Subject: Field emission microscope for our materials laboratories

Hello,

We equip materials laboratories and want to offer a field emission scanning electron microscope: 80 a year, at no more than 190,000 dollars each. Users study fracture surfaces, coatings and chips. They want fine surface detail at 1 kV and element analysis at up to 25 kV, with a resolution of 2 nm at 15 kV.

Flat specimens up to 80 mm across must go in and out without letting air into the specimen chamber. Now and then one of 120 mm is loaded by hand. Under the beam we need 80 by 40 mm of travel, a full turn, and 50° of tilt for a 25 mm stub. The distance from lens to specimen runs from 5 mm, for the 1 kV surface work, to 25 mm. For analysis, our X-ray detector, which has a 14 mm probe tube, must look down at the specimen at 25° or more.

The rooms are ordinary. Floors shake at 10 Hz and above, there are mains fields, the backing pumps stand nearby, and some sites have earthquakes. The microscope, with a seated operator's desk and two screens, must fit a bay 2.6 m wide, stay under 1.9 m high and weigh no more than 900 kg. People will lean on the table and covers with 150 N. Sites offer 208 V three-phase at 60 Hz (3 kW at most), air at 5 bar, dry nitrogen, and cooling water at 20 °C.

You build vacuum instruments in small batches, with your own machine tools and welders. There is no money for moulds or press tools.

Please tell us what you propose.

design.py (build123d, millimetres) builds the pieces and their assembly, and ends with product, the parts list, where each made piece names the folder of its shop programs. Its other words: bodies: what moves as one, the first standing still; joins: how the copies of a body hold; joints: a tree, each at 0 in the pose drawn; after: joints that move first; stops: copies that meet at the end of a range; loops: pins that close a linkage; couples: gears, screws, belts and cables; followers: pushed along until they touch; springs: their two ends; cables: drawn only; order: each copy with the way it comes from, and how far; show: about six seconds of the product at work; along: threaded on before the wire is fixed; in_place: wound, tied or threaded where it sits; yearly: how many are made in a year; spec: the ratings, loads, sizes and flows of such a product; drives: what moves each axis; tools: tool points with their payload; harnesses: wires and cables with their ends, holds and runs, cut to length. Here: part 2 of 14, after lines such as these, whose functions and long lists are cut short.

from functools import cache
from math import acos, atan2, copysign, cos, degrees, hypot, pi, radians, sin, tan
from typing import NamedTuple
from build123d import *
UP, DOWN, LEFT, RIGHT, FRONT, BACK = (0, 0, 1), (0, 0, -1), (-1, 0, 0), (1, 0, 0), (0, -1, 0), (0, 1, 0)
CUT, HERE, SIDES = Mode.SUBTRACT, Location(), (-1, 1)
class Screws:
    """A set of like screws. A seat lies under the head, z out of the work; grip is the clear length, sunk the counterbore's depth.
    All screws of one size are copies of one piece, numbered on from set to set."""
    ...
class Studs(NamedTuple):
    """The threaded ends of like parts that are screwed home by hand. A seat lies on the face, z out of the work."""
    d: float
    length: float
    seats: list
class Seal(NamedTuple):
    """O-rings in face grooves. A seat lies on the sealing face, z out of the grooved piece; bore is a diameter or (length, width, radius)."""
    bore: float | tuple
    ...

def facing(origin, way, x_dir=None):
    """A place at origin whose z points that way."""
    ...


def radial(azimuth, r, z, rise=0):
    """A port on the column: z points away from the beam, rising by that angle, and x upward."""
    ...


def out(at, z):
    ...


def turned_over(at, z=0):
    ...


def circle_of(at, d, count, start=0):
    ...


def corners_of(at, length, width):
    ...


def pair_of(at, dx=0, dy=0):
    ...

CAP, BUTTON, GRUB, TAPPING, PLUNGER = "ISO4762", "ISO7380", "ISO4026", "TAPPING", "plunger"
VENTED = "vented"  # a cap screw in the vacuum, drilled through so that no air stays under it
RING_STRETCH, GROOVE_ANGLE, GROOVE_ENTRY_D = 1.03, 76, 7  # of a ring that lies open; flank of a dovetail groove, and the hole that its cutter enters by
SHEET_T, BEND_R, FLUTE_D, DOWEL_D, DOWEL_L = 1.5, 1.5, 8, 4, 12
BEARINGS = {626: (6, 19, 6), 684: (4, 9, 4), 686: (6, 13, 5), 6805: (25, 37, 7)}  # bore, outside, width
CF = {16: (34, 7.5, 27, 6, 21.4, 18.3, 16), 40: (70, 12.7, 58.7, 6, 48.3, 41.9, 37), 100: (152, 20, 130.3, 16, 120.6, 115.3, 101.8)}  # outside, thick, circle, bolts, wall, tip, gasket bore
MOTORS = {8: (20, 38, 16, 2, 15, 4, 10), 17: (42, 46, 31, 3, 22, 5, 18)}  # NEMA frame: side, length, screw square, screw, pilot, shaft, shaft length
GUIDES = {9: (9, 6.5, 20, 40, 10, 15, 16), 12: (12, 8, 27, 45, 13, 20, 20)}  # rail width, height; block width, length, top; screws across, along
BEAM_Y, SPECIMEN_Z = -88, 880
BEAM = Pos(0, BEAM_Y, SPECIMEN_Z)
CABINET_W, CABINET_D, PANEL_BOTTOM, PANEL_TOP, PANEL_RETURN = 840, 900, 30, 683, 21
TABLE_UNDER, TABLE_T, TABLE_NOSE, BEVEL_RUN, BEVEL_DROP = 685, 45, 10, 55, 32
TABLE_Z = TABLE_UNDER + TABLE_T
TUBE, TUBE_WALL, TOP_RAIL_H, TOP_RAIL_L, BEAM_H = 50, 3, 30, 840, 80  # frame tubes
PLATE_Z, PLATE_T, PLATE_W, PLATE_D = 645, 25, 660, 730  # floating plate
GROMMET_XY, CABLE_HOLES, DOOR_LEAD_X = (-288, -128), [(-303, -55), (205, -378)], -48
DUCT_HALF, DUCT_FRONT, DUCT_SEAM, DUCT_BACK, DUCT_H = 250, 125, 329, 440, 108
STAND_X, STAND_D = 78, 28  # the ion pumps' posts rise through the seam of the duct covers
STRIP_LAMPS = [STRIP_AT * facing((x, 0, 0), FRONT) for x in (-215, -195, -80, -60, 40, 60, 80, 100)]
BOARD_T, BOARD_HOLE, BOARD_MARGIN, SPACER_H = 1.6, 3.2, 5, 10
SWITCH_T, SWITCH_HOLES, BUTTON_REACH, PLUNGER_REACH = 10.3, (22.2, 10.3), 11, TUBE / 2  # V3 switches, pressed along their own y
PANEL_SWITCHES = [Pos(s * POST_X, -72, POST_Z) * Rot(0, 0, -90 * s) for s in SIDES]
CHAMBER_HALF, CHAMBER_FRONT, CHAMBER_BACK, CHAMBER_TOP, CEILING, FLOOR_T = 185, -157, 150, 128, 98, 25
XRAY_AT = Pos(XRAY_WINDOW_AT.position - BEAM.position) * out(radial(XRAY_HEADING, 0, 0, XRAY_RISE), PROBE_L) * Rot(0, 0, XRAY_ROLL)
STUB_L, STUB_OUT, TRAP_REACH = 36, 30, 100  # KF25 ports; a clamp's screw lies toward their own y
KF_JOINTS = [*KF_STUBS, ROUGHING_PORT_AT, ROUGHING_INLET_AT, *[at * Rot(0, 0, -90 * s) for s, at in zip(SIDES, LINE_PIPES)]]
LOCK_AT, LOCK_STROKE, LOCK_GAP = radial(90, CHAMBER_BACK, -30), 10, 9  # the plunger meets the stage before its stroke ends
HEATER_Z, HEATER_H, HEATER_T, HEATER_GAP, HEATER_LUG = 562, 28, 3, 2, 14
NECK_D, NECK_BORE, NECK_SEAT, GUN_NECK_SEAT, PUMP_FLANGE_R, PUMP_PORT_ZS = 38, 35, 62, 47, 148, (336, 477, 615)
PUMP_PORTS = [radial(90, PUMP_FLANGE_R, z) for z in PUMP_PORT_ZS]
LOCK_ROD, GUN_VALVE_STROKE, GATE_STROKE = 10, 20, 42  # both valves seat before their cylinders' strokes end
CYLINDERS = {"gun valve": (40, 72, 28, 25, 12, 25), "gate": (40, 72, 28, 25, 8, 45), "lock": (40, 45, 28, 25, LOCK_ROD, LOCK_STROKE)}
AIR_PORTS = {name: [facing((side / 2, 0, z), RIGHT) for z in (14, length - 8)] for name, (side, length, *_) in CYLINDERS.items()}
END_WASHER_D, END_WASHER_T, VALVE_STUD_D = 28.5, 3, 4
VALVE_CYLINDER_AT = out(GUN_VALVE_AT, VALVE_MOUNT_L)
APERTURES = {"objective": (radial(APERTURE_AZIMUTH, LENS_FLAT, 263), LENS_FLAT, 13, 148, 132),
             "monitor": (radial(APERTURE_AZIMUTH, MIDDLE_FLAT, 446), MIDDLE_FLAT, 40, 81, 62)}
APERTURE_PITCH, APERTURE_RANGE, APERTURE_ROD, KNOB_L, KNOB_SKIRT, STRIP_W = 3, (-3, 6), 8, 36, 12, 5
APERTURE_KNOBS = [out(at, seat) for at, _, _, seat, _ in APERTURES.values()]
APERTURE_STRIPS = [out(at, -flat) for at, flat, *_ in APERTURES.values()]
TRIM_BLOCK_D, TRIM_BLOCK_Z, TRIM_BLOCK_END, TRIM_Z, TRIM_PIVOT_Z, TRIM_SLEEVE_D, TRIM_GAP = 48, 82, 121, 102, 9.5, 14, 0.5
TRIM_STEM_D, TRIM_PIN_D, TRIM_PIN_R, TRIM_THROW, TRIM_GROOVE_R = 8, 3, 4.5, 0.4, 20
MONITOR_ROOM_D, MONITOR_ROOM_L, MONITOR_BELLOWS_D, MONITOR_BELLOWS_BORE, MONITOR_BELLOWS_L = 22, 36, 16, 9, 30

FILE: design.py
# Its flange centres in a recess. Its rod rocks in a short land; from the air, two set screws against a plunger move the opening 0.6 each way across the beam
APERTURE_FLANGE_D, MONITOR_LAND, MONITOR_WAY_D, MONITOR_TRIM_Z, MONITOR_PLUNGER_Z = 46, (75, 79), 8.6, 46, 52
MONITOR_BELLOWS_AT = out(APERTURES["monitor"][0], MONITOR_ROOM_L - MONITOR_BELLOWS_L)
MONITOR_SOCKET_AT = APERTURES["monitor"][0] * facing((23, 0, 31), RIGHT)
MONITOR_AMP_AT = out(MONITOR_SOCKET_AT, 4)
APERTURE_SCREWS = Screws(CAP, 3, 16, 9, [s for at, *_ in APERTURES.values() for s in circle_of(out(at, 9), 38, 4, 45)], 31)
HEAD_ROOM_D, HEAD_ROOM_CIRCLE = 20, 51.4  # scallops that the screws' heads sit in on the objective aperture's flange
STRIP_SCREWS = Screws(VENTED, 2, 4, 0.2, [at * facing((0.2, 0, 17), RIGHT) for at in APERTURE_STRIPS])
KEY_SCREWS = Screws(GRUB, 3, 10, 0, [at * facing((12.5, 0, key), RIGHT) for at, *_, key in APERTURES.values()], 6)
KNOB_SCREWS = Screws(GRUB, 3, 10, 0, [at * facing((18.2, 0, KNOB_SKIRT / 2), RIGHT) for at in APERTURE_KNOBS], 2)
TRIM_SCREWS = Screws(GRUB, 3, 10, 0, [APERTURES["objective"][0] * Pos(-TRIM_GROOVE_R, 0, TRIM_Z + 12.8)], 7)
TRIM_PLUNGER = Screws(PLUNGER, 4, 10, 0, [APERTURES["objective"][0] * Rot(0, 0, 45) * facing((TRIM_SLEEVE_D / 2 + 10, 0, TRIM_Z), RIGHT)], 7)  # presses the sleeve onto stem and pin
MONITOR_TRIM_SCREWS = Screws(GRUB, 3, 10, 0, [APERTURES["monitor"][0] * Rot(0, 0, 45 * s) * facing((APERTURE_ROD / 2 + 10, 0, MONITOR_TRIM_Z), RIGHT) for s in SIDES], 2)
MONITOR_PLUNGER = Screws(PLUNGER, 4, 10, 0, [APERTURES["monitor"][0] * facing((-APERTURE_ROD / 2 - 10, 0, MONITOR_PLUNGER_Z), LEFT)], 2)
APERTURE_SEALS = {name: Seal(d, 2, [turned_over(at)]) for d, (name, (at, *_)) in zip((18, 25), APERTURES.items())}


# ---- Sizes: ion pumps, from their CF40 faces (x up, z to the rear)
PUMP_FRONT, PUMP_BACK, PUMP_H, PUMP_W, PUMP_WALL, PUMP_FRONT_T, PUMP_LID_T = 82, 222, 50, 150, 3, 10, 8
CELL_D, CELL_PITCH, CELL_COUNT, ANODE_H, CELLS_Z = 20, 21, (6, 4), 28, 155
MAGNET_T, MAGNET_W, MAGNET_L, YOKE_T, YOKE_R, YOKE_BACK, MAGNET_GAP = 20, 140, 100, 8, 10, 254, 1
ANODE_PIN_D, ANODE_PIN_SEAT = 3, 5  # the feedthrough's slit pin springs into the anode
ANODE_W, ANODE_L = (n * CELL_PITCH + 3 for n in CELL_COUNT)
PUMP_NECKS = [turned_over(at) for at in PUMP_PORTS]
PUMP_LIDS = [out(at, PUMP_BACK) for at in PUMP_PORTS]
PUMP_CELLS = [out(at, CELLS_Z) for at in PUMP_PORTS]
PUMP_HEATERS = [out(at, PUMP_LID_T) for at in PUMP_LIDS]
CATHODE_T, CATHODE_W, CATHODE_SEAT, PUMP_ROOM = 2, PUMP_W - 4 * PUMP_WALL - 2, 2, PUMP_BACK - PUMP_FRONT - PUMP_FRONT_T
CATHODES = [at * facing((s * (PUMP_H / 2 - PUMP_WALL), 0, -PUMP_ROOM / 2), (-s, 0, 0)) for at in PUMP_LIDS for s in SIDES]
MAGNETS = [at * facing((s * (PUMP_H / 2 + MAGNET_GAP), 0, 0), (s, 0, 0)) for at in PUMP_CELLS for s in SIDES]
STANDOFF_L = PUMP_BACK - CELLS_Z - ANODE_L / 2
ANODE_STANDOFFS = [s for at in PUMP_CELLS for s in pair_of(out(at, ANODE_L / 2), dy=4 * CELL_PITCH)]
PUMP_FEEDTHROUGHS = [at * facing((0, -PUMP_W / 2, 0), FRONT) for at in PUMP_CELLS]
STAND_Y, STAND_T, STAND_HALF, STAND_Z, STAND_TOP = BEAM_Y + PUMP_FLANGE_R + YOKE_BACK, 6, 125, 1140, 1616
# The bypass: while gun and ion pumps are baked, the turbo pump draws on them through three all-metal valves, a manifold and the chamber
BYPASS_Z, BYPASS_STUB_D, BYPASS_STUB_L, BYPASS_BORE, BYPASS_KNEE, BYPASS_END_D, BYPASS_BELLOWS_L = 130, 19, 30, 16, 38, 16, 48
MANIFOLD_D, MANIFOLD_WALL, MANIFOLD_SEAT, MANIFOLD_DROP, MANIFOLD_CAP_T = 22, 1.4, 7, 80, 2
MANIFOLD_L = MANIFOLD_DROP + PUMP_PORT_ZS[-1] - PUMP_PORT_ZS[0] + 16
BYPASS_PORTS = [at * facing((0, PUMP_W / 2 + BYPASS_STUB_L, BYPASS_Z), BACK) for at in PUMP_PORTS]
BYPASS_BELLOWS = [at * facing((0, -BYPASS_KNEE, BYPASS_KNEE), BACK) for at in BYPASS_PORTS]
MANIFOLD_AT = Pos(out(BYPASS_BELLOWS[0], -BYPASS_BELLOWS_L - MANIFOLD_SEAT).position - (0, 0, MANIFOLD_DROP))
BYPASS_ENDS = [BEAM * facing((-45, CHAMBER_BACK + STUB_OUT, 70), BACK, LEFT), turned_over(MANIFOLD_AT, -STUB_OUT)]
KF_JOINTS += BYPASS_ENDS
STAND_AT = Pos(0, STAND_Y, STAND_Z)
STAND_POSTS = pair_of(Pos(0, DUCT_SEAM, PLATE_Z + PLATE_T), dx=2 * STAND_X)
# A strut from the chamber's roof braces the stand: a lean of 200 N on the hood moves the yokes by 0.9 of the 5 that they clear the heaters
STRUT_X, STRUT_T, STRUT_TOE, STRUT_HEEL, STRUT_TOE_L, STRUT_TOE_H, STRUT_HEAD = 100, 12, 18, 58, 22, 12, 30
STRUT_AT = Pos(STRUT_X, 0, SPECIMEN_Z + CHAMBER_TOP)
BAKE_SHIELD_AT = Pos(0, BEAM_Y + PUMP_FLANGE_R + PUMP_FRONT, 1125)


# ---- Sizes: hood over the ion pumps
HOOD_HALF, HOOD_KNEE, HOOD_BACK, HOOD_SLANT, HOOD_ANGLE, HOOD_Z, HOOD_TOP = 250, 180, 505, 196, 40, 1064, 1628
HOOD_FRONT, HOOD_NOSE = HOOD_KNEE - HOOD_SLANT * sin(radians(HOOD_ANGLE)), HOOD_HALF - HOOD_SLANT * cos(radians(HOOD_ANGLE))
WINDOW_HALF, WINDOW_TOP, NOTCH_TOP, NOTCH_FROM = 49, 1560, 1172, 181
SLOT_W, SLOT_L, SLOT_PITCH, ROW_PITCH, TOP_ROW_Z, FIRST_SLOT = 5, 58, 8.5, 70.5, 1566, 19
SLANT_ROWS = [[*range(9), *range(16, 20)], range(19), range(20), range(19), [*range(9), *range(16, 20)], range(16)]
SIDE_SLOTS, SIDE_FIRST_SLOT, STAY_ALONG, STAY_ZS, STAY_T, STAY_H = 28, 52, 127, (1278, 1602), 4, 28
STAY_ROOT, STAY_HOLES, REAR_STAY_Z, REAR_STAY_X = 94, (102, 117), 1390, 212  # two more stays splay out to the hood's back
HOOD_AT = Pos(0, 0, HOOD_Z)
HOOD_LID_AT, HOOD_BACK_AT = Pos(0, 0, HOOD_TOP - SHEET_T), Pos(0, HOOD_BACK, HOOD_Z)
SLANTS = [facing((s * HOOD_HALF, HOOD_KNEE, 0), (s * sin(radians(HOOD_ANGLE)), -cos(radians(HOOD_ANGLE)), 0), UP) for s in SIDES]  # x up, z outward
HOOD_STAYS = [Pos(0, 0, z) * Rot(0, a, 0) for a in (0, 180) for z in STAY_ZS]
REAR_STAYS = [Pos(0, 0, REAR_STAY_Z) * Rot(0, a, 0) for a in (0, 180)]
CABLE_BRIDGE_AT = Pos(20, 195, HOOD_TOP)
COVER_SWITCHES = [*PANEL_SWITCHES, facing((30, STAND_Y + STAND_T, HOOD_TOP - SHEET_T - PLUNGER_REACH), BACK, LEFT)]

PUMP_FLANGE_SCREWS = Screws(CAP, 6, 35, 2 * CF[40][1], [s for at in PUMP_NECKS for s in circle_of(out(at, CF[40][1]), CF[40][2], CF[40][3], 30)])
FLANGE_NUTS = [turned_over(at, -PUMP_FLANGE_SCREWS.grip) for at in PUMP_FLANGE_SCREWS.seats]
BYPASS_SCREWS, MANIFOLD_SCREWS = (Screws(CAP, 4, 16, CF[16][1], [s for at in faces for s in circle_of(turned_over(at, -CF[16][1]), CF[16][2], CF[16][3], 30)])
                                  for faces in (BYPASS_PORTS, BYPASS_BELLOWS))
YOKE_SCREWS = Screws(CAP, 6, 16, STAND_T, [s for at in PUMP_PORTS for s in corners_of(out(at, YOKE_BACK + STAND_T), 44, 90)])
PUMP_HEATER_SCREWS = Screws(BUTTON, 3, 6, HEATER_T, [s for at in PUMP_HEATERS for s in pair_of(out(at, HEATER_T), dy=60)])
BAKE_SHIELD_SCREWS = Screws(CAP, 4, 6, SHEET_T, [s for at in PUMP_PORTS for s in pair_of(turned_over(at, PUMP_FRONT - SHEET_T), dy=130)])
STAND_SCREWS = Screws(CAP, 6, 16, STAND_T, [facing((s * STAND_X, STAND_Y, z), FRONT) for s in SIDES for z in (1152, 1426, 1570)])
STAND_BOLTS = Screws(CAP, 10, 40, PLATE_T, [turned_over(at, -PLATE_T) for at in STAND_POSTS])
STRUT_FOOT_SCREWS = Screws(CAP, 6, 25, STRUT_TOE_H, [STRUT_AT * Pos(0, STRUT_TOE + 10, STRUT_TOE_H)])
STRUT_HEAD_SCREWS = Screws(CAP, 6, 16, STAND_T, [facing((STRUT_X, STAND_Y + STAND_T, STAND_Z + STRUT_HEAD / 2), BACK)])
STAY_SCREWS = Screws(CAP, 4, 10, STAY_T, [at * facing((-x, STAND_Y - STAY_T, 0), FRONT) for at in HOOD_STAYS for x in STAY_HOLES])
HOOD_SCREWS = Screws(BUTTON, 5, 16, SHEET_T, [at * Pos(z, s * STAY_ALONG, 0) for s, at in zip(SIDES, SLANTS) for z in STAY_ZS])
REAR_STAY_SCREWS = Screws(CAP, 4, 10, STAY_T, [at * facing((-x, STAND_Y + STAND_T + STAY_T, 0), BACK) for at in REAR_STAYS for x in STAY_HOLES])
HOOD_REAR_SCREWS = Screws(BUTTON, 5, 16, SHEET_T, [at * facing((-REAR_STAY_X, HOOD_BACK, 0), BACK) for at in REAR_STAYS])
HOOD_BACK_SCREWS = Screws(BUTTON, 3, 6, SHEET_T, [facing((s * HOOD_HALF, HOOD_BACK - 12, z), (s, 0, 0)) for s in SIDES for z in (HOOD_Z + 14, HOOD_TOP - 16)])
COVER_SWITCH_SCREWS = Screws(CAP, 3, 16, SWITCH_T, [s for at in COVER_SWITCHES for s in pair_of(out(at, SWITCH_T), *SWITCH_HOLES)])


# ---- Sizes: stage door, from BEAM
DOOR_X, DOOR_Z, DOOR_TRAVEL = -15, -5, 270
FLANGE_W, FLANGE_H, FLANGE_T, CASE_W, CASE_H, CASE_CHAMFER, CASE_L, STAGE_PLATE_T = 250, 244, 30, 232, 230, 26, 143, 12
DOOR_OPENING = (208, 206, 50)
WALL_Y = CHAMBER_FRONT - CASE_L  # the inner face of the stage plate
CASE_TOP, CASE_BOTTOM = DOOR_Z + CASE_H / 2, DOOR_Z - CASE_H / 2
GUIDE_ROD_D, GUIDE_PITCH, GUIDE_Z, GUIDE_SEAT, SHOE_Y, DOOR_SHOE_L = 12, 132, -135, 24, -242, 100  # the rods keep their full size in their seats
GUIDE_ROD_L = CHAMBER_FRONT - SHOE_Y + DOOR_SHOE_L / 2 + DOOR_TRAVEL
DOOR_AT = BEAM * facing((DOOR_X, CHAMBER_FRONT, DOOR_Z), FRONT)  # x right, y up, z to the front
STAGE_PLATE_AT = out(DOOR_AT, CASE_L)
PLATE_DOWELS = pair_of(out(STAGE_PLATE_AT, -7), 197, 195)
DOOR_RODS = pair_of(BEAM * facing((DOOR_X, CHAMBER_FRONT, GUIDE_Z), FRONT), dx=GUIDE_PITCH)
DOOR_SHOES = [out(at, CHAMBER_FRONT - SHOE_Y) for at in DOOR_RODS]
STOP_BAR_AT = BEAM * facing((DOOR_X, CHAMBER_FRONT - GUIDE_ROD_L, GUIDE_Z), FRONT)
# Drive covers: place of the open side, length, width, height, and the end that is a welded plate with the cables' slot
DRIVE_COVERS = {"Tilt drive cover": (BEAM * Pos(DOOR_X, -252, CASE_TOP), 142, 86, 138, 1),
                "Z drive cover": (BEAM * facing((-45, WALL_Y - STAGE_PLATE_T, -58.5), FRONT), 102, 72, 112, -1),
                "Socket cover": (BEAM * facing((DOOR_X + CASE_W / 2, -238, 3), RIGHT), 92, 82, 103, -1)}
COVER_SLOTS = {"Tilt drive cover": (45, 16, 12), "Z drive cover": (28, 16, 12), "Socket cover": (0, 20, 92)}  # place, width, height
BLOCK_T, BLOCK_W, BLOCK_H = 8, 54, 54
COVER_BLOCKS = [at * Rot(0, 0, a) * Pos(length / 2 - SHEET_T - BLOCK_T / 2, 0, 0) for at, length, *_ in DRIVE_COVERS.values() for a in (0, 180)]
STAGE_SOCKET_AT, SOCKET_L = DRIVE_COVERS["Socket cover"][0], 40
TIE_BAR_AT, TIE_BAR_D, TIE_BAR_L = Pos(0, -4.5, 15) * turned_over(STAGE_SOCKET_AT, -12), 3, 36  # takes the cables' flexing off the solder cups
CURRENT_SOCKET_AT = BEAM * facing((DOOR_X - CASE_W / 2, -265, -66), LEFT)
DOOR_SWITCH_AT = DOOR_AT * Pos(0, -FLANGE_H / 2 - BUTTON_REACH, 0)  # the flange of the shut door presses it
DOOR_SWITCH_SCREWS = Screws(CAP, 3, 16, SWITCH_T, pair_of(out(DOOR_SWITCH_AT, SWITCH_T), *SWITCH_HOLES))


# ---- Sizes: five-axis stage, from BEAM
Z_RANGE, TILT_RANGE, X_TRAVEL, Y_TRAVEL = (-18, 9.5), (-5, 60), 50, 25  # working distance 30 to 2.5; x and y each way
Z_RAIL_X, Z_RAIL_L, Z_CARRIAGE_LOW, Z_CARRIAGE_HIGH, LUG_Z = 56, 95, -42, 48, 30
Z_CARRIAGE_Y, TILT_BOSS_Y, TILT_WHEEL_Y, TILT_FLANGE_Y, TILT_ARM_L = WALL_Y + GUIDES[12][4], -246, -240, -228, 44
WORMS = {"tilt": (1, 80, 14, 8), "z": (1, 24, 14, 8), "rotation": (0.5, 60, 9, 5)}  # module, teeth, worm's pitch diameter, wheel's width
WORM_CHAMFER = 2.5
WORM_CENTRES = {name: (module * teeth + d) / 2 for name, (module, teeth, d, _) in WORMS.items()}
BACKLASH, PRESSURE_ANGLE = 0.12, 20  # backlash in modules
Z_SCREW_X, Z_SCREW_Y, Z_WORM_Z, Z_LEAD, SLIDE_LEAD, Z_FOOT, Z_HEAD = -80, -272, -70, 1, 0.5, -80, 60
TILT_MOTOR_Z, Z_MOUNT_L = 180, 54
# The Z and tilt motors drive through slip clutches. Z's is set to 0.065 N m: 590 N of thrust, or 1060 N if friction in worm and nut falls from 0.15 to 0.1
Z_SLIP, TILT_SLIP, CLUTCH_L, CLUTCH_NOSE_D, CLUTCH_NOSE_L = 0.065, 0.35, 20, 8, 3
Z_STOP_D, Z_PILLOW_H, Z_PILLOW_HALF, Z_PILLOW_PITCH, Z_PILLOW_FOOT = 8, 16, 11.5, 29, 4
WORM_STEM_D = 5  # as thick as the motors' shafts and thinner than the worms' journals, so that the tilt worm's bearing passes the seal's land without touching it
SEAT_RELIEF_D, SEAT_RELIEF_W = 13.4, 0.8  # an undercut lets the tilt worm's lower bearing reach its shoulder
Z_WORM_STEM_L, TILT_STEM_Z = 12.2, TILT_MOTOR_Z - 46
COLUMN_D, COLUMN_CORD, COLUMN_HOLE, COLUMN_PILOT = 22, 3, 22.6, 4  # the rails alone guide the height: only the O-ring touches the column
CRADLE_Z, CRADLE_T, X_CARRIAGE_T, Y_CARRIAGE_T, SCREW_H, WALL_T = -74, 14, 8, 10, 11, 6
CRADLE_NECK_T, CRADLE_NECK_HALF, CRADLE_NECK_Y, CRADLE_RIB_T, CRADLE_RIB_H = 8, 30, -118, 4.8, 30  # the neck is a channel whose ribs flank the arm
X_CARRIAGE_Z = CRADLE_Z + GUIDES[9][4] + X_CARRIAGE_T  # top faces
Y_CARRIAGE_Z = X_CARRIAGE_Z + GUIDES[9][4] + Y_CARRIAGE_T
X_RAIL_X, Y_RAIL_Y, CARRIAGE_HALF, Y_CARRIAGE_HALF, Y_SCREW_Y, X_RAIL_L, Y_RAIL_L = 33, 31, 43, 30, -13.5, 155, 100
X_WALL, Y_WALL = CARRIAGE_HALF + X_TRAVEL, Y_CARRIAGE_HALF + Y_TRAVEL  # the walls are the end stops
LOCK_WALL_T, LOCK_WALL_HALF, LOCK_WALL_H = 12, 38, 68
TABLE_TOP_Z, DOVETAIL_Z, HOLDER_TOP, HOLDER_L = -10, -15, -3, 32
NOSE_L, NOSE_HALF, NOSE_RISE = 10, 6.5, 1.5  # the holder's nose finds the slot from 1.5 off, sideways or up and down
TABLE_BEARING_SPAN, TABLE_SPRING, FLAG_D, FLAG_L, FLAG_R, FLAG_Z, FLAG_AZIMUTH, TABLE_UNDER_Z = 14, (7, 3.2, 0.5), 2, 10, 23, -17, 180, -19
CAN_T, CAN_L, CAN_GAP = 0.5, 36, 3  # nickel-iron cans keep the vacuum motors' field from the beam
NOTCH_D, DETENT_W, DETENT_DEPTH = 3, 2, 0.5  # for the balls of 2.5 in the plungers M4
NUT_D, NUT_L, FLOATING_NUT_L, CLAW_D, CLAW_L, NUT_SPRING_L, NUT_SPRING_WIRE = 10, 16, 6, 8.2, 6, 8, 0.7
TILT_STOP_R, TILT_STOP_DEPTH, WHEEL_SEAT_D = 23.5, 3.5, 10.03
LEAD_IN = 0.5  # the chamfer that starts a close fit
DOVETAIL_HALF, DOVETAIL_FOOT, DOVETAIL_ANGLE = 10, 2, 60
DOVETAIL_NECK = DOVETAIL_HALF - (TABLE_TOP_Z - DOVETAIL_Z - DOVETAIL_FOOT) / tan(radians(DOVETAIL_ANGLE))
SENSOR_D, SENSOR_L, SENSOR_NUT, SENSOR_PITCH, SENSOR_GAP = 4, 38, (6, 2), 0.5, 0.2  # the lock nut's flats and height
SENSOR_RANGE, Z_LIMIT_LEAD = 1, 0.5
CARRIAGE_SENSOR_HOLE, TABLE_SENSOR_HOLE = (-14, 14.5), (-WORM_CENTRES["rotation"], FLAG_Z - Y_CARRIAGE_Z)  # a motor wall has both, the second in an ear

Z_GUIDES = [BEAM * facing((s * Z_RAIL_X, WALL_Y, 0), BACK, UP) for s in SIDES]  # a guide runs along its own x
X_GUIDES = [BEAM * facing((s * X_RAIL_X, 0, CRADLE_Z), UP, BACK) for s in SIDES]
Y_GUIDES = [BEAM * Pos(0, s * Y_RAIL_Y, X_CARRIAGE_Z) for s in SIDES]
RAIL_HOLES = {Z_RAIL_L: (-37.5, 37.5), X_RAIL_L: (-70, -30, 30, 70), Y_RAIL_L: (-40, 40)}
Z_STOP_PINS = [BEAM * facing((0, WALL_Y - 8, z), BACK) for z in (Z_CARRIAGE_LOW + Z_RANGE[0] - Z_STOP_D / 2, Z_CARRIAGE_HIGH + Z_RANGE[1] + Z_STOP_D / 2)]
Z_SCREW_AT = BEAM * Pos(Z_SCREW_X, Z_SCREW_Y, 0)
Z_PILLOWS = [out(Z_SCREW_AT, Z_FOOT), out(Z_SCREW_AT, Z_HEAD) * Rot(0, 180, 0)]
Z_WORM_AT = Z_SCREW_AT * facing((WORM_CENTRES["z"], 0, Z_WORM_Z), FRONT, LEFT)  # a worm's own x points to its wheel
Z_MOUNT_AT = out(Z_WORM_AT, Z_SCREW_Y - WALL_Y + STAGE_PLATE_T)
Z_MOTOR_AT = turned_over(Z_MOUNT_AT, Z_MOUNT_L)
TILT_AT = BEAM * facing((0, TILT_WHEEL_Y, 0), FRONT, LEFT)  # a wheel's own x points to its worm
TILT_WORM_AT = BEAM * Pos(-WORM_CENTRES["tilt"], TILT_WHEEL_Y, 0)
TILT_STOP_AT = TILT_AT * Pos(-TILT_STOP_R, 0, -3)
TILT_MOTOR_AT = turned_over(TILT_WORM_AT, TILT_MOTOR_Z)
TILT_SHAFT_END = TILT_WHEEL_Y - Z_CARRIAGE_Y - 1
# A drive wall stands on z = 0 of its place, with its inner face at x = 0
X_WALLS = [BEAM * facing((0, s * X_WALL, CRADLE_Z), UP, (0, -s, 0)) for s in SIDES]
Y_WALLS = [BEAM * facing((s * Y_WALL, Y_SCREW_Y, X_CARRIAGE_Z), UP, (-s, 0, 0)) for s in SIDES]
R_WALLS = [BEAM * facing((s * (Y_CARRIAGE_HALF - WALL_T), WORM_CENTRES["rotation"], Y_CARRIAGE_Z), UP, (-s, 0, 0)) for s in SIDES]
MOTOR_WALLS, END_WALLS = (list(walls) for walls in zip(X_WALLS, Y_WALLS, R_WALLS))
X_MOTOR_AT, Y_MOTOR_AT, R_MOTOR_AT = STAGE_MOTORS = [at * facing((-WALL_T, 0, SCREW_H), RIGHT, FRONT) for at in MOTOR_WALLS]
SLIDE_NUTS = [out(X_MOTOR_AT, X_WALL + WALL_T - NUT_L / 2), out(Y_MOTOR_AT, Y_WALL + WALL_T - NUT_L / 2)]
NUT_SPRINGS = [out(at, -NUT_SPRING_L) for at in SLIDE_NUTS]
FLOATING_NUTS = [turned_over(at) for at in NUT_SPRINGS]
R_WHEEL_AT = BEAM * facing((0, 0, Y_CARRIAGE_Z + SCREW_H), UP, BACK)
END_BEARINGS = [at * facing((-1, 0, SCREW_H), LEFT) for at in END_WALLS]
TILT_BEARINGS = [out(TILT_AT, z) for z in (TILT_WHEEL_Y - TILT_BOSS_Y, TILT_SHAFT_END - BEARINGS[6805][2])]
TILT_WORM_BEARINGS = [out(TILT_WORM_AT, z) for z in (-LUG_Z - 5, LUG_Z)]
Z_SCREW_BEARINGS = [out(at, -BEARINGS[626][2]) for at in Z_PILLOWS]
Z_WORM_BEARINGS = [out(Z_MOUNT_AT, z) for z in (0, 17)]
TABLE_BEARINGS = [out(BEAM, Y_CARRIAGE_Z - z) for z in (TABLE_BEARING_SPAN, BEARINGS[686][2])]  # back to back on a shoulder; a disc spring preloads them with 40 N
SMALL_BEARINGS = Z_WORM_BEARINGS + TILT_WORM_BEARINGS + TABLE_BEARINGS
Z_WORM_SEAL_AT, TILT_WORM_SEAL_AT = out(Z_MOUNT_AT, 11), out(TILT_WORM_AT, TILT_MOTOR_Z - 38)
COUPLINGS = [out(at, 9) for at in (Z_MOTOR_AT * Rot(0, 0, 180), TILT_MOTOR_AT)]
TABLE_WASHER_AT = turned_over(BEAM, Y_CARRIAGE_Z - TABLE_BEARING_SPAN)
# Sensors look along their own z: at the lower edge of the Z carriage, at a hole in the tilt wheel, at the ends of the X and Y carriages, and at the table's flag
HOME_SENSORS = [BEAM * facing((-22, Z_CARRIAGE_Y - SENSOR_GAP, -56), BACK), BEAM * Rot(0, -50, 0) * facing((33.5, TILT_WHEEL_Y - 4 - SENSOR_GAP, 0), BACK),
                BEAM * facing((-22, Z_CARRIAGE_Y - SENSOR_GAP, Z_CARRIAGE_LOW + Z_RANGE[1] - Z_LIMIT_LEAD), BACK)]  # the upper limit: the carriage's edge leaves it just short of the stop
Z_SENSORS, Z_SENSOR_REACH = HOME_SENSORS[::2], Z_CARRIAGE_Y - SENSOR_GAP - WALL_Y + STAGE_PLATE_T  # they pass the stage plate
TILT_SENSOR_NUT_AT = out(HOME_SENSORS[1], Z_CARRIAGE_Y + 14 - TILT_WHEEL_Y + SENSOR_GAP)
SLIDE_SENSOR_SEATS = [at * facing((-WALL_T, *hole), RIGHT, UP) for at, hole in zip(MOTOR_WALLS, (CARRIAGE_SENSOR_HOLE, CARRIAGE_SENSOR_HOLE, TABLE_SENSOR_HOLE))]
SLIDE_SENSORS = [out(at, target - SENSOR_GAP) for at, target in zip(SLIDE_SENSOR_SEATS, (WALL_T, WALL_T, Y_CARRIAGE_HALF - FLAG_R))]
SLIDE_SENSOR_NUTS = [turned_over(at) for at in SLIDE_SENSOR_SEATS]
FLAG_AT = radial(FLAG_AZIMUTH, FLAG_R - FLAG_L, FLAG_Z)
MOTOR_CANS = [at * facing((0, MOTORS[8][0] / 2, -CAN_GAP - CAN_L / 2), FRONT, LEFT) for at in STAGE_MOTORS]
# Ceramic balls and a PEEK wheel insulate the table; a spring contact under it leads the specimen's current to the socket on the case
TABLE_CONTACT = Studs(3, 5, [BEAM * Pos(-18.5, -2.5, Y_CARRIAGE_Z)])

STAGE_PLATE_SCREWS = Screws(CAP, 4, 16, 7, [STAGE_PLATE_AT * Pos(i * x, j * y, 7) for x, y in ((82, 106), (107, 81)) for i in SIDES for j in SIDES], 5)
DOOR_SHOE_SCREWS = Screws(CAP, 4, 16, 10, [s for at in DOOR_SHOES for s in corners_of(at * facing((0, 5, 0), FRONT), 24, 76)], 15)
STOP_BAR_SCREWS = Screws(BUTTON, 5, 16, 3, pair_of(out(STOP_BAR_AT, 3), dx=GUIDE_PITCH))
COVER_BLOCK_SCREWS = Screws(CAP, 3, 16, 10, [s for at in COVER_BLOCKS for s in pair_of(out(at, 10), dy=24)], BLOCK_H - 10)
COVER_SCREWS = Screws(BUTTON, 3, 6, SHEET_T, [s for at in COVER_BLOCKS for s in pair_of(at * facing((BLOCK_T / 2 + SHEET_T, 0, 47), RIGHT), dx=40)])
DOOR_EARTH_SCREWS = Screws(CAP, 4, 6, 0.1, [DOOR_AT * facing((-80, FLANGE_H / 2, 24), BACK), DOOR_AT * facing((-CASE_W / 2 + 13, CASE_H / 2 - 13, 52), (-1, 1, 0), UP)])
Z_RAIL_SCREWS = Screws(VENTED, 3, 10, 3.5, [at * Pos(x, 0, 3.5) for at in Z_GUIDES for x in RAIL_HOLES[Z_RAIL_L]], 4.5)
X_RAIL_SCREWS = Screws(VENTED, 3, 8, 3, [at * Pos(x, 0, 3) for at in X_GUIDES for x in RAIL_HOLES[X_RAIL_L]], 3.5)
Y_RAIL_SCREWS = Screws(VENTED, 3, 8, 3, [at * Pos(x, 0, 3) for at in Y_GUIDES for x in RAIL_HOLES[Y_RAIL_L]], 3.5)
Z_BLOCK_SCREWS = Screws(VENTED, 3, 10, 7, [s for at in Z_GUIDES for s in corners_of(out(at, GUIDES[12][4] + 7), 20, 20)], 3)
X_BLOCK_SCREWS = Screws(VENTED, 3, 8, 5.5, [s for at in X_GUIDES for s in corners_of(out(at, GUIDES[9][4] + 5.5), 16, 15)], 2.5)
Y_BLOCK_SCREWS = Screws(VENTED, 3, 10, 7.5, [s for at in Y_GUIDES for s in corners_of(out(at, GUIDES[9][4] + 7.5), 16, 15)], 2.5)
Z_PILLOW_SCREWS = Screws(VENTED, 3, 10, Z_PILLOW_FOOT, [at * facing((s * Z_PILLOW_PITCH / 2, WALL_Y - Z_SCREW_Y + Z_PILLOW_FOOT, -4), BACK) for at in Z_PILLOWS for s in SIDES])
Z_MOUNT_SCREWS = Screws(CAP, 3, 16, 10, circle_of(out(Z_MOUNT_AT, 10), 36, 4))
Z_MOTOR_SCREWS = Screws(VENTED, 3, 8, 4, corners_of(out(Z_MOTOR_AT, 4), 31, 31))
TILT_MOTOR_SCREWS = Screws(VENTED, 3, 8, 4, corners_of(out(TILT_MOTOR_AT, 4), 31, 31))
COUPLING_SCREWS = Screws(GRUB, 3, 5, 0, [at * facing((WORM_STEM_D / 2 + 5, 0, z), RIGHT) for at in COUPLINGS for z in (5, 15)], 1)
TILT_ARM_SCREWS = Screws(VENTED, 4, 16, 9, circle_of(turned_over(TILT_AT, -13), 39, 4, 45), 43)
TILT_END_SCREWS = Screws(VENTED, 4, 16, END_WASHER_T, [out(TILT_AT, TILT_SHAFT_END + END_WASHER_T)])
CRADLE_SCREWS = Screws(VENTED, 4, 16, 5.5, corners_of(turned_over(BEAM * Pos(0, TILT_FLANGE_Y + TILT_ARM_L / 2, CRADLE_Z - 5.5)), 32, 28), 4.5)
X_WALL_SCREWS, Y_WALL_SCREWS, R_WALL_SCREWS = (Screws(VENTED, 3, 10, 5, [s for at in walls for s in pair_of(turned_over(at * Pos(-WALL_T / 2, 0, -5)), dy=28)], sunk)
                                               for walls, sunk in ((X_WALLS[:1], CRADLE_T - 5), (Y_WALLS, 5), (R_WALLS, TABLE_BEARING_SPAN - 5)))

LOCK_WALL_SCREWS = Screws(VENTED, 4, 16, 5.5, pair_of(turned_over(X_WALLS[1] * Pos(-LOCK_WALL_T / 2, 0, -5.5)), dy=24), CRADLE_T - 5.5)
X_MOTOR_SCREWS, Y_MOTOR_SCREWS, R_MOTOR_SCREWS = (Screws(VENTED, 2, 4, 1.6, corners_of(out(at, 1.6), 16, 16), WALL_T - 1.6) for at in STAGE_MOTORS)
HUB_SCREWS = Screws(GRUB, 2, 2, 0, [at * facing((0, -4, 8), FRONT) for at in STAGE_MOTORS], 1)
TABLE_END_SCREWS = Screws(VENTED, 3, 8, TABLE_SPRING[2], [out(TABLE_WASHER_AT, TABLE_SPRING[2])])
HOLDER_PLUNGER = Screws(PLUNGER, 4, 10, 0, [BEAM * facing((0, -20, DOVETAIL_Z + 1.5), FRONT)], 1)
STUB_SCREWS = Screws(GRUB, 3, 5, 0, [BEAM * facing((0, -6.55, -6.5), FRONT)], 3)
DOOR_SEAL = Seal((214, 212, 53), 5, [turned_over(DOOR_AT)], stretched=True)
DOOR_GROOVE_MOUTH, DOOR_GROOVE_DEPTH = 4.8, 3.9  # a dovetail, narrower at the mouth than the cord
DOOR_GROOVE_ENTRY = DOOR_SEAL.seats[0] * Pos(0, DOOR_SEAL.bore[1] / 2 + GROOVE_ENTRY_D / 2 + 0.5)
STAGE_PLATE_SEAL = Seal((213, 211, 52.5), 3, [STAGE_PLATE_AT])
Z_MOUNT_SEAL = Seal(20, 2.5, [turned_over(Z_MOUNT_AT)])


# ---- Sizes: airlock, from the chamber's right wall (x to the rear, y up, z to the right)
TRANSFER_Z, TRANSFER_TRAVEL, TRANSFER_ROD, GUIDE_RISE, SLIDER_T = -8, 278, 8, 26, 10
AIRLOCK_SLOT = (106, 30, 8)
BAY_W, BAY_Z = 20, 76  # away from the hinge the lock is wider, so that a specimen of 100 swings out with the door
ROD_TIP_D, ROD_TIP_L, ROD_TIP_NECK, ROD_JOURNAL, TRANSFER_SEAT = 4, 7, 1.5, 6, 19  # the transfer rod's ends, and the depth of its guide's seat
GATE_SEAT_T, GATE_T, GATE_W, GATE_H, GATE_HOUSE_END, AIRLOCK_L, AIRLOCK_DOOR_T, AIRLOCK_BOSS_L = 14, 12, 122, 46, 54, 146, 12, 12
CARRIER_W, CARRIER_T, CHEEK_W, WEDGE_ANGLE, WEDGE_TRAVEL = 60, 12, 8, 15, 4  # the gate leaves its seat by 1 before it rises
CARRIER_Z = (GATE_SEAT_T + GATE_HOUSE_END) / 2
HOOK_REACH, HOOK_T, HOOK_SWING, HOOK_PIVOT_D, HOOK_LAND_H, HOOK_PIN_OUT = 24, 4, 60, 6, 1.6, 6
HOUSE_W, HOUSE_LOW, HOUSE_HIGH, AIRLOCK_W, AIRLOCK_H, HINGE_OUT, HINGE_EAR = 156, -46, 88, 132, 68, 10, 10
AIRLOCK_AT = BEAM * facing((CHAMBER_HALF, 0, TRANSFER_Z), RIGHT)
GATE_CYLINDER_AT = AIRLOCK_AT * facing((0, HOUSE_HIGH, CARRIER_Z), BACK)
WEDGE_AT = out(AIRLOCK_AT, CARRIER_Z) * Rot(90 - WEDGE_ANGLE, 0, 0)  # the way of the gate on its carrier
WEDGE_PINS = [AIRLOCK_AT * facing((s * (CARRIER_W - DOWEL_L) / 2, y, CARRIER_Z - 1), (s, 0, 0)) for s in SIDES for y in (-12, 12)]
AIRLOCK_DOOR_AT = out(AIRLOCK_AT, AIRLOCK_L)
HINGE_AT = AIRLOCK_DOOR_AT * facing((-AIRLOCK_W / 2 - HINGE_OUT, 0, AIRLOCK_DOOR_T / 2), FRONT)
SLIDER_Z, ROD_SHOULDER_Z = AIRLOCK_DOOR_T + AIRLOCK_BOSS_L + TRANSFER_TRAVEL, HOLDER_L / 2 + TRANSFER_TRAVEL - CHAMBER_HALF - AIRLOCK_L
SLIDER_AT, TRANSFER_GUIDE_AT = out(AIRLOCK_DOOR_AT, SLIDER_Z), AIRLOCK_DOOR_AT * Pos(0, GUIDE_RISE, AIRLOCK_DOOR_T)
AIRLOCK_WINDOW_AT = AIRLOCK_AT * facing((0, AIRLOCK_H / 2, 92), BACK)
HOOK_SEAT = AIRLOCK_DOOR_AT * facing((50, AIRLOCK_H / 2, AIRLOCK_DOOR_T / 2 - HOOK_REACH), BACK, UP)
HOOK_AT = out(HOOK_SEAT, HOOK_LAND_H)
HOOK_PINS = [out(HOOK_SEAT * at, HOOK_PIN_OUT - DOWEL_L) for at in (Pos(HOOK_REACH, 0), Rot(0, 0, HOOK_SWING) * Pos(-8 - DOWEL_D / 2, 20))]  # on the door; the stop
AIRLOCK_UNION_AT = AIRLOCK_AT * facing((AIRLOCK_W / 2 + BAY_W, 0, 92), RIGHT)  # roughing and venting
# Under the airlock: its gauge, door switch and rod eye
AIRLOCK_GAUGE_AT = AIRLOCK_AT * facing((35, -AIRLOCK_H / 2, 92), FRONT)
TONGUE_X, TONGUE_W, TONGUE_L, ROD_EYE_RECESS = -20, 16, 12, 0.5
AIRLOCK_SWITCH_AT = AIRLOCK_DOOR_AT * facing((TONGUE_X, -AIRLOCK_H / 2, -BUTTON_REACH), FRONT)
ROD_EYE_AT = AIRLOCK_AT * facing((0, -AIRLOCK_SLOT[1] / 2 - ROD_EYE_RECESS, GATE_HOUSE_END + 8), BACK)
ROD_EYE_REACH, SENSOR_COLLAR_T = (AIRLOCK_H - AIRLOCK_SLOT[1]) / 2 - ROD_EYE_RECESS, 3
SENSOR_SEALS = Seal(8, 2, [*[out(at, -Z_SENSOR_REACH) for at in Z_SENSORS], out(ROD_EYE_AT, -ROD_EYE_REACH)])
WINDOW_D, WINDOW_T, WINDOW_BORE = 72, 8, 40
WINDOW_SCREWS = Screws(CAP, 4, 16, WINDOW_T, circle_of(out(AIRLOCK_WINDOW_AT, WINDOW_T), 62, 4, 45))
WINDOW_SEAL = Seal(44, 2, [turned_over(AIRLOCK_WINDOW_AT)])
AIRLOCK_SWITCH_SCREWS = Screws(CAP, 3, 16, SWITCH_T, pair_of(out(AIRLOCK_SWITCH_AT, SWITCH_T), *SWITCH_HOLES))
AIRLOCK_SCREWS = Screws(CAP, 6, 70, GATE_HOUSE_END, [AIRLOCK_AT * Pos(s * 72, y, GATE_HOUSE_END) for s in SIDES for y in (HOUSE_LOW + 6, HOUSE_HIGH - 10)])
GATE_CYLINDER_SCREWS = Screws(CAP, 4, 80, CYLINDERS["gate"][1], corners_of(out(GATE_CYLINDER_AT, CYLINDERS["gate"][1]), 28, 28))
TRANSFER_STOP_SCREWS = Screws(BUTTON, 5, 16, 0.1, [SLIDER_AT * Pos(0, GUIDE_RISE, SLIDER_T)])
SLIDER_PLUNGER = Screws(PLUNGER, 4, 10, 0, [SLIDER_AT * facing((0, GUIDE_RISE + TRANSFER_ROD / 2 + 10, SLIDER_T / 2), BACK)])
SLOT_SEALS = Seal((110, 34, 10), 2.5, [turned_over(AIRLOCK_AT), turned_over(AIRLOCK_AT, GATE_SEAT_T + 0.1)], stretched=True)
AIRLOCK_DOOR_SEAL = Seal((110 + BAY_W, 34, 10), 2.5, [AIRLOCK_DOOR_AT * Pos(BAY_W / 2, 0)], stretched=True)
HOUSE_SEAL = Seal((GATE_W + 4, GATE_H + GATE_STROKE + 4, 10), 2.5, [AIRLOCK_AT * Pos(0, GATE_STROKE / 2, GATE_SEAT_T)])


# ---- Sizes: X-ray detector and its slide, from the port's face (x up, z outward)
XRAY_PLATE_T, PROBE_D, HEAD_Z, HEAD_L, HEAD_CAP_L, HEAD_SIDE = 12, 14, 36, 94, 22, 74
XRAY_KNOB_D, XRAY_KNOB_L, KNOB_CAP_D, KNOB_CAP_BEAD, BEAD_H = 38, 33, 28, 28.6, 2  # the cap snaps into the knob
SKIRT_BORE, SKIRT_L, SKIRT_SLITS, SKIRT_SLIT_W, SKIRT_SLIT_L, BEAD_RAMP = 26.4, 5, 12, 1.5, 3.6, 1.7  # its skirt is slit into fingers
XRAY_PLUG_AT = XRAY_AT * Pos(-2, -22, HEAD_Z + HEAD_L + HEAD_CAP_L + 36)
SLIDE_X, SLIDE_L, SLIDE_W, SLIDE_H, SADDLE_Z, SADDLE_L, XRAY_TRAVEL = -73, 188, 30, 30, 30, 92, 50
SLIDE_WINDOW_H, SLIDE_WINDOW_L = 10, 126  # the lead screw shows through its side
XRAY_SLIDE_AT = XRAY_AT * Pos(SLIDE_X, 0, 0)
XRAY_SCREWS = Screws(CAP, 6, 16, 6, circle_of(out(XRAY_AT, 6), CF[40][2], CF[40][3], 30), 6)
XRAY_SLIDE_SCREWS = Screws(CAP, 4, 16, 7, pair_of(turned_over(XRAY_SLIDE_AT, 5), 19, 19), 5)
XRAY_HEAD_SCREWS = Screws(CAP, 4, 16, 6, corners_of(XRAY_AT * facing((-HEAD_SIDE / 2 - 6, 0, HEAD_Z + HEAD_L / 2), LEFT), 52, 70))
XRAY_KNOB_SCREWS = Screws(GRUB, 4, 8, 0, [XRAY_SLIDE_AT * facing((-12, 0, SLIDE_L + 12), LEFT)], 7)
XRAY_KEY_SCREWS = Screws(GRUB, 3, 10, 0, [XRAY_SLIDE_AT * facing((-13.1, 0, SLIDE_L - 7), LEFT)], 3)


# ---- Sizes: display desk
DESK_LEFT, DESK_W, DESK_FRONT, DESK_BACK, DESK_UNDER = 500, 1290, -515, 450, 703
DESK_Z = DESK_UNDER + TABLE_T
PEDESTAL_W, PEDESTAL_D, PEDESTAL_Z, PEDESTAL_PLATE_T, PEDESTAL_RETURN = 218, 890, 30, 3, 30
SHELF_LEFT, SHELF_W, SHELF_FRONT, SHELF_BACK, SHELF_T, RISER_H, RISER_Y, RISER_D = 690, 990, -98, 215, 22, 96, 95, 85
SHELF_Z = DESK_Z + RISER_H + SHELF_T
RISER_SLOTS, DESK_HOLE_Y = (-145, 355), 400  # ways for cables
KNOB_PANEL_W, KNOB_PANEL_D, KNOB_PANEL_H, KNOB_PANEL_SLOPE, KNOB_PANEL_WALL = 378, 200, 20, 9, 3
MONITORS = {"Image monitor": (Pos(690, -90, 1172), 392, 296, 24), "Analysis monitor": (Pos(1190, -60, 1180), 570, 338, 16)}  # screen's middle, width, height, rim
MONITOR_T, MONITOR_BACK = 28, 62
# Monitor arms: a pole, a level link with a riser, a rising link, and a head that hangs under its end; heights from the desk
ARM_FEET = [Pos(830, 290, DESK_Z), Pos(895, 335, DESK_Z)]
ARM_POLE_D, ARM_POLE_H, ARM_HUB_D, ARM_HUB_H, ARM_BAR, ARM_PIN_D, ARM_PIN_L = 32, 296, 42, 40, 32, 20, 30
LOWER_LINK_L, UPPER_LINK_L, ARM_RISER_H, ARM_KNUCKLE_H, ARM_RISE, ARM_WRIST = 200, 215, 140, 53, 76, 45


def arm_places(foot, screen):
    """Lower link, upper link and head, each on its upright pivot; a link points along its own x."""
    head = screen * Pos(0, MONITOR_BACK + ARM_WRIST, ARM_HUB_H / 2)
    dx, dy, height = head.position - foot.position
    reach = hypot(dx, dy)
    swing = atan2(dy, dx) - acos((LOWER_LINK_L ** 2 + reach ** 2 - UPPER_LINK_L ** 2) / (2 * LOWER_LINK_L * reach))
    lower = out(foot, height - ARM_RISE - ARM_RISER_H) * Rot(0, 0, degrees(swing))
    elbow = (lower * Pos(LOWER_LINK_L, 0, ARM_RISER_H)).position
    return lower, Pos(elbow) * Rot(0, 0, degrees(atan2(head.position.Y - elbow.Y, head.position.X - elbow.X))), head


LOWER_LINKS, UPPER_LINKS, ARM_HEADS = zip(*[arm_places(foot, screen) for foot, (screen, *_) in zip(ARM_FEET, MONITORS.values())])
KEYBOARDS, KEYBOARD_D, TRACKBALL_AT, COMPUTER_D = [Pos(945, -5, SHELF_Z), Pos(1540, -55, DESK_Z)], 165, Pos(690, 5, DESK_Z), 440

DESK_AT = Pos(DESK_LEFT, 0, DESK_UNDER)
PEDESTALS = [Pos(x, -CABINET_D / 2 + PEDESTAL_D / 2, PEDESTAL_Z) for x in (DESK_LEFT + 9 + PEDESTAL_W / 2, DESK_LEFT + DESK_W - 9 - PEDESTAL_W / 2)]
COMPUTER_AT = PEDESTALS[1] * Pos(0, 100, PEDESTAL_PLATE_T)
PEDESTAL_H = DESK_UNDER - PEDESTAL_Z
PEDESTAL_PLATES = [out(at, z) for at in PEDESTALS for z in (0, PEDESTAL_H - PEDESTAL_PLATE_T)]
PEDESTAL_BACKS = [at * Pos(0, PEDESTAL_D / 2, 0) for at in PEDESTALS]
PLINTHS = [s for at in PEDESTALS for s in pair_of(out(at, -PEDESTAL_Z / 2), dx=PEDESTAL_W - TUBE - 4)]
KNEE_PANEL_AT = Pos(DESK_LEFT + DESK_W / 2, 120, PEDESTAL_Z)
KNEE_W = DESK_W - 18 - 2 * PEDESTAL_W
RISER_AT, SHELF_AT = Pos(SHELF_LEFT + SHELF_W / 2, RISER_Y, DESK_Z), Pos(SHELF_LEFT, 0, DESK_Z + RISER_H)
KNOB_PANEL_AT = Pos(1040, -138, DESK_Z)
KNOB_FACE = KNOB_PANEL_AT * Pos(0, 0, KNOB_PANEL_H) * Rot(KNOB_PANEL_SLOPE, 0, 0)
ENCODERS = [KNOB_FACE * Pos(x, 62, 0) for x in (-122, -15, 45, 103, 158)]
ENCODER_H, ENCODER_SHAFT_D, ENCODER_FLAT = 9, 6, 2.5
KNOB_BOARD_AT, KNOB_BOARD_L, KNOB_BOARD_W = KNOB_FACE * Pos(18, 70, -KNOB_PANEL_WALL - ENCODER_H - BOARD_T), 304, 44  # it hangs on the encoders

DESK_SCREWS = Screws(TAPPING, 4.8, 32, PEDESTAL_PLATE_T, [s for at in PEDESTAL_PLATES[1::2] for s in corners_of(turned_over(at), 60, 700)])
PEDESTAL_BACK_SCREWS = Screws(BUTTON, 3, 6, SHEET_T, [at * facing((s * PEDESTAL_W / 2, -10, z), (s, 0, 0)) for at in PEDESTAL_BACKS for s in SIDES for z in (60, PEDESTAL_H - 60)])
KNEE_PANEL_SCREWS = Screws(BUTTON, 3, 6, SHEET_T, [KNEE_PANEL_AT * facing((s * (KNEE_W / 2 - SHEET_T), 16, z), (-s, 0, 0)) for s in SIDES for z in (60, PEDESTAL_H - 60)])
RISER_SCREWS = Screws(TAPPING, 4.2, 16, 3, [RISER_AT * facing((x, y, z), way) for z, way in ((3, UP), (RISER_H - 3, DOWN)) for x, y in ((-430, 65), (0, 30), (430, 65))])
PANEL_KNOB_SCREWS = Screws(GRUB, 4, 8, 0, [at * facing((0, ENCODER_FLAT + 8, 10), BACK) for at in ENCODERS], 12)
ARM_SCREWS = Screws(TAPPING, 4.8, 32, 8, [s for at in ARM_FEET for s in circle_of(out(at, 8), 56, 3, 90)])
VESA_SCREWS = Screws(CAP, 4, 10, 4, [s for at, *_ in MONITORS.values() for s in corners_of(at * facing((0, MONITOR_BACK + 4, 0), BACK), 100, 100)])


# ---- The boards' sockets: what each serves, and the net on each pin
BUS, WINDINGS, CHANNELS = ["GND", "BUS_A", "BUS_B"], ("A1", "A2", "B1", "B2"), ("CH_A", "CH_B")
MOTOR_AMPS = {"X": 0.4, "Y": 0.4, "R": 0.4, "Z": 1.2, "T": 1.2}
LENS_COILS = {"OBJECTIVE": 3, "CONDENSER1": 1.5, "CONDENSER2": 1.5}  # amps
SCANS, CORRECTORS = ("SCAN_X", "SCAN_Y"), ("STIG_X", "STIG_Y", "ALIGN_X", "ALIGN_Y")
PILOTS, LAMPS, KEYS, IONS = ([f"{net}{k + 1}" for k in range(n)] for net, n in (("PILOT", 8), ("LAMP", len(STRIP_LAMPS)), ("KEY", 3), ("ION", len(PUMP_PORTS))))


def nets_of(axes, pins):
    return [f"{axis}_{pin}" for axis in axes for pin in pins]


SOCKETS = {
    "Stage driver board": {
        "J1": ("Supply and bus", ["+24V_STAGE", *BUS]),
        "J2": ("Stage socket", [*nets_of("XYR", CHANNELS), *nets_of("XYRT", ["HOME"]), "+5V", "GND", "+24V_SENSORS", *nets_of("XYR", WINDINGS)]),
        "J3": ("Z motor", [*nets_of("Z", WINDINGS + CHANNELS), "+5V", "GND"]),
        "J4": ("Tilt motor", [*nets_of("T", WINDINGS + CHANNELS), "+5V", "GND"]),
        "J5": ("Z home", ["+24V_SENSORS", "GND", "Z_HOME"]),
        "J6": ("Z limit", ["+24V_SENSORS", "GND", "Z_LIMIT"]),
        "J7": ("Touch alarm", ["SPECIMEN", "GND"])},  # the insulated table is earthed when its specimen meets the lens
    "Evacuation board": {
        "J1": ("Supply", ["+24V_IN", "GND"]),
        "J2": ("USB", ["VBUS", "USB_D-", "USB_D+", "GND", "GND"]),
        "J3": ("Pilot valves", [*PILOTS, "+24V", "+24V"]),
        "J4": ("Switch strip", [*LAMPS, "+24V", *KEYS, "+24V", "+24V", "GND", "METER"]),
        "J5": ("Ion pump control", [*IONS, "GND", "ION_ON", "COVERS"]),
        "J6": ("Vacuum gauge", ["+24V", "GND", "GAUGE"]),
        "J7": ("Gun valve switches", ["+24V", "GND", "GUN_OPEN", "GUN_SHUT"]),
        "J8": ("Lock switches", ["+24V", "GND", "LOCK_OPEN", "LOCK_SHUT"]),
        "J9": ("Gate switches", ["+24V", "GND", "GATE_OPEN", "GATE_SHUT"]),
        "J10": ("Door switch", ["COVERS", "DOOR"]),
        "J11": ("Vent valve", ["+24V", "VENT"]),
        "J12": ("Bake relay", ["COVERS", "BAKE"]),
        "J13": ("Turbo control", ["+24V", "GND", "TURBO_ON", "TURBO_READY"]),
        "J14": ("Detector supply", ["+24V_DETECTORS", *BUS]),
        "J15": ("Gun supply", ["+24V_GUN", *BUS]),
        "J16": ("Anode heater", ["+24V_ANODE", "GND"]),
        "J17": ("Stage driver", ["+24V_STAGE", *BUS]),
        "J18": ("Lens board", ["+24V_LENS", "+24V_LENS", "GND", *BUS]),
        "J19": ("Left panel switch", ["+24V", "LEFT_PANEL"]),
        "J20": ("Right panel switch", ["LEFT_PANEL", "PANELS"]),
        "J21": ("Hood switch", ["PANELS", "COVERS"]),
        "J22": ("Cabinet fan", ["+24V", "GND"]),
        "J23": ("Airlock gauge", ["+24V", "GND", "AIRLOCK_GAUGE"]),
        "J24": ("Airlock door", ["+24V", "AIRLOCK_DOOR"]),
        "J25": ("Rod eye", ["+24V", "GND", "ROD_OUT"])},
    "Lens board": {
        "J1": ("Supply and bus", ["+24V_LENS", "+24V_LENS", "GND", *BUS]),
        **{f"J{k}": (lens.title(), ["+24V_LENS", lens]) for k, lens in enumerate(LENS_COILS, 2)},
        "J5": ("Scan coils", nets_of(SCANS, ("UPPER", "LOWER", "BACK"))),
        "J6": ("Stigmator", nets_of(CORRECTORS, ("OUT", "BACK"))),
        "J7": ("Beam monitor", ["+12V", "GND", "MONITOR"]),
        "J8": ("Scan ramps", [net for ramp in nets_of(SCANS, ["SET"]) for net in (ramp, "GND")]),
        "J9": ("Cooling guard", ["+12V", "+12V_COOLED"])},
    "Knob board": {"J1": ("USB lead", ["+5V", "USB_D-", "USB_D+", "GND"])},
}


# ---- Sizes: the ways of cables and hoses
GUN_CABLE_X, GUN_CABLE_Z, HEATER_CABLE_X, HEATER_CABLE_Z = -245, 330, 300, 220  # where they pass the rear panel
GROMMETS = [Pos(*GROMMET_XY, TABLE_Z), facing((GUN_CABLE_X, CABINET_D / 2, GUN_CABLE_Z), BACK), facing((HEATER_CABLE_X, CABINET_D / 2, HEATER_CABLE_Z), BACK)]
CAMERA_CABLE_WAY = [(-212, -212, 872), (-252, -170, 855), (-290, -85, 828), (-270, 30, 750), (-200, 70, 733)]
AIR_FITTINGS = [at * port for at, ports in zip((VALVE_CYLINDER_AT, GATE_CYLINDER_AT, LOCK_AT), AIR_PORTS.values()) for port in ports]
GUN_VALVE_HOSE_JOIN, GUN_VALVE_HOSE_WAY = (-198, 54, 1284), [(-217, 33, 1250), (-212, 44, 1190), (-155, 90, 1120), (-120, 96, 1020), (-104, 78, 900)]
PUMP_CABLE_WAY, PUMP_CABLE_JOIN = [(-170, 160, 950), (-110, 110, 850), (-60, 105, 775)], (-185, 215, 1120)
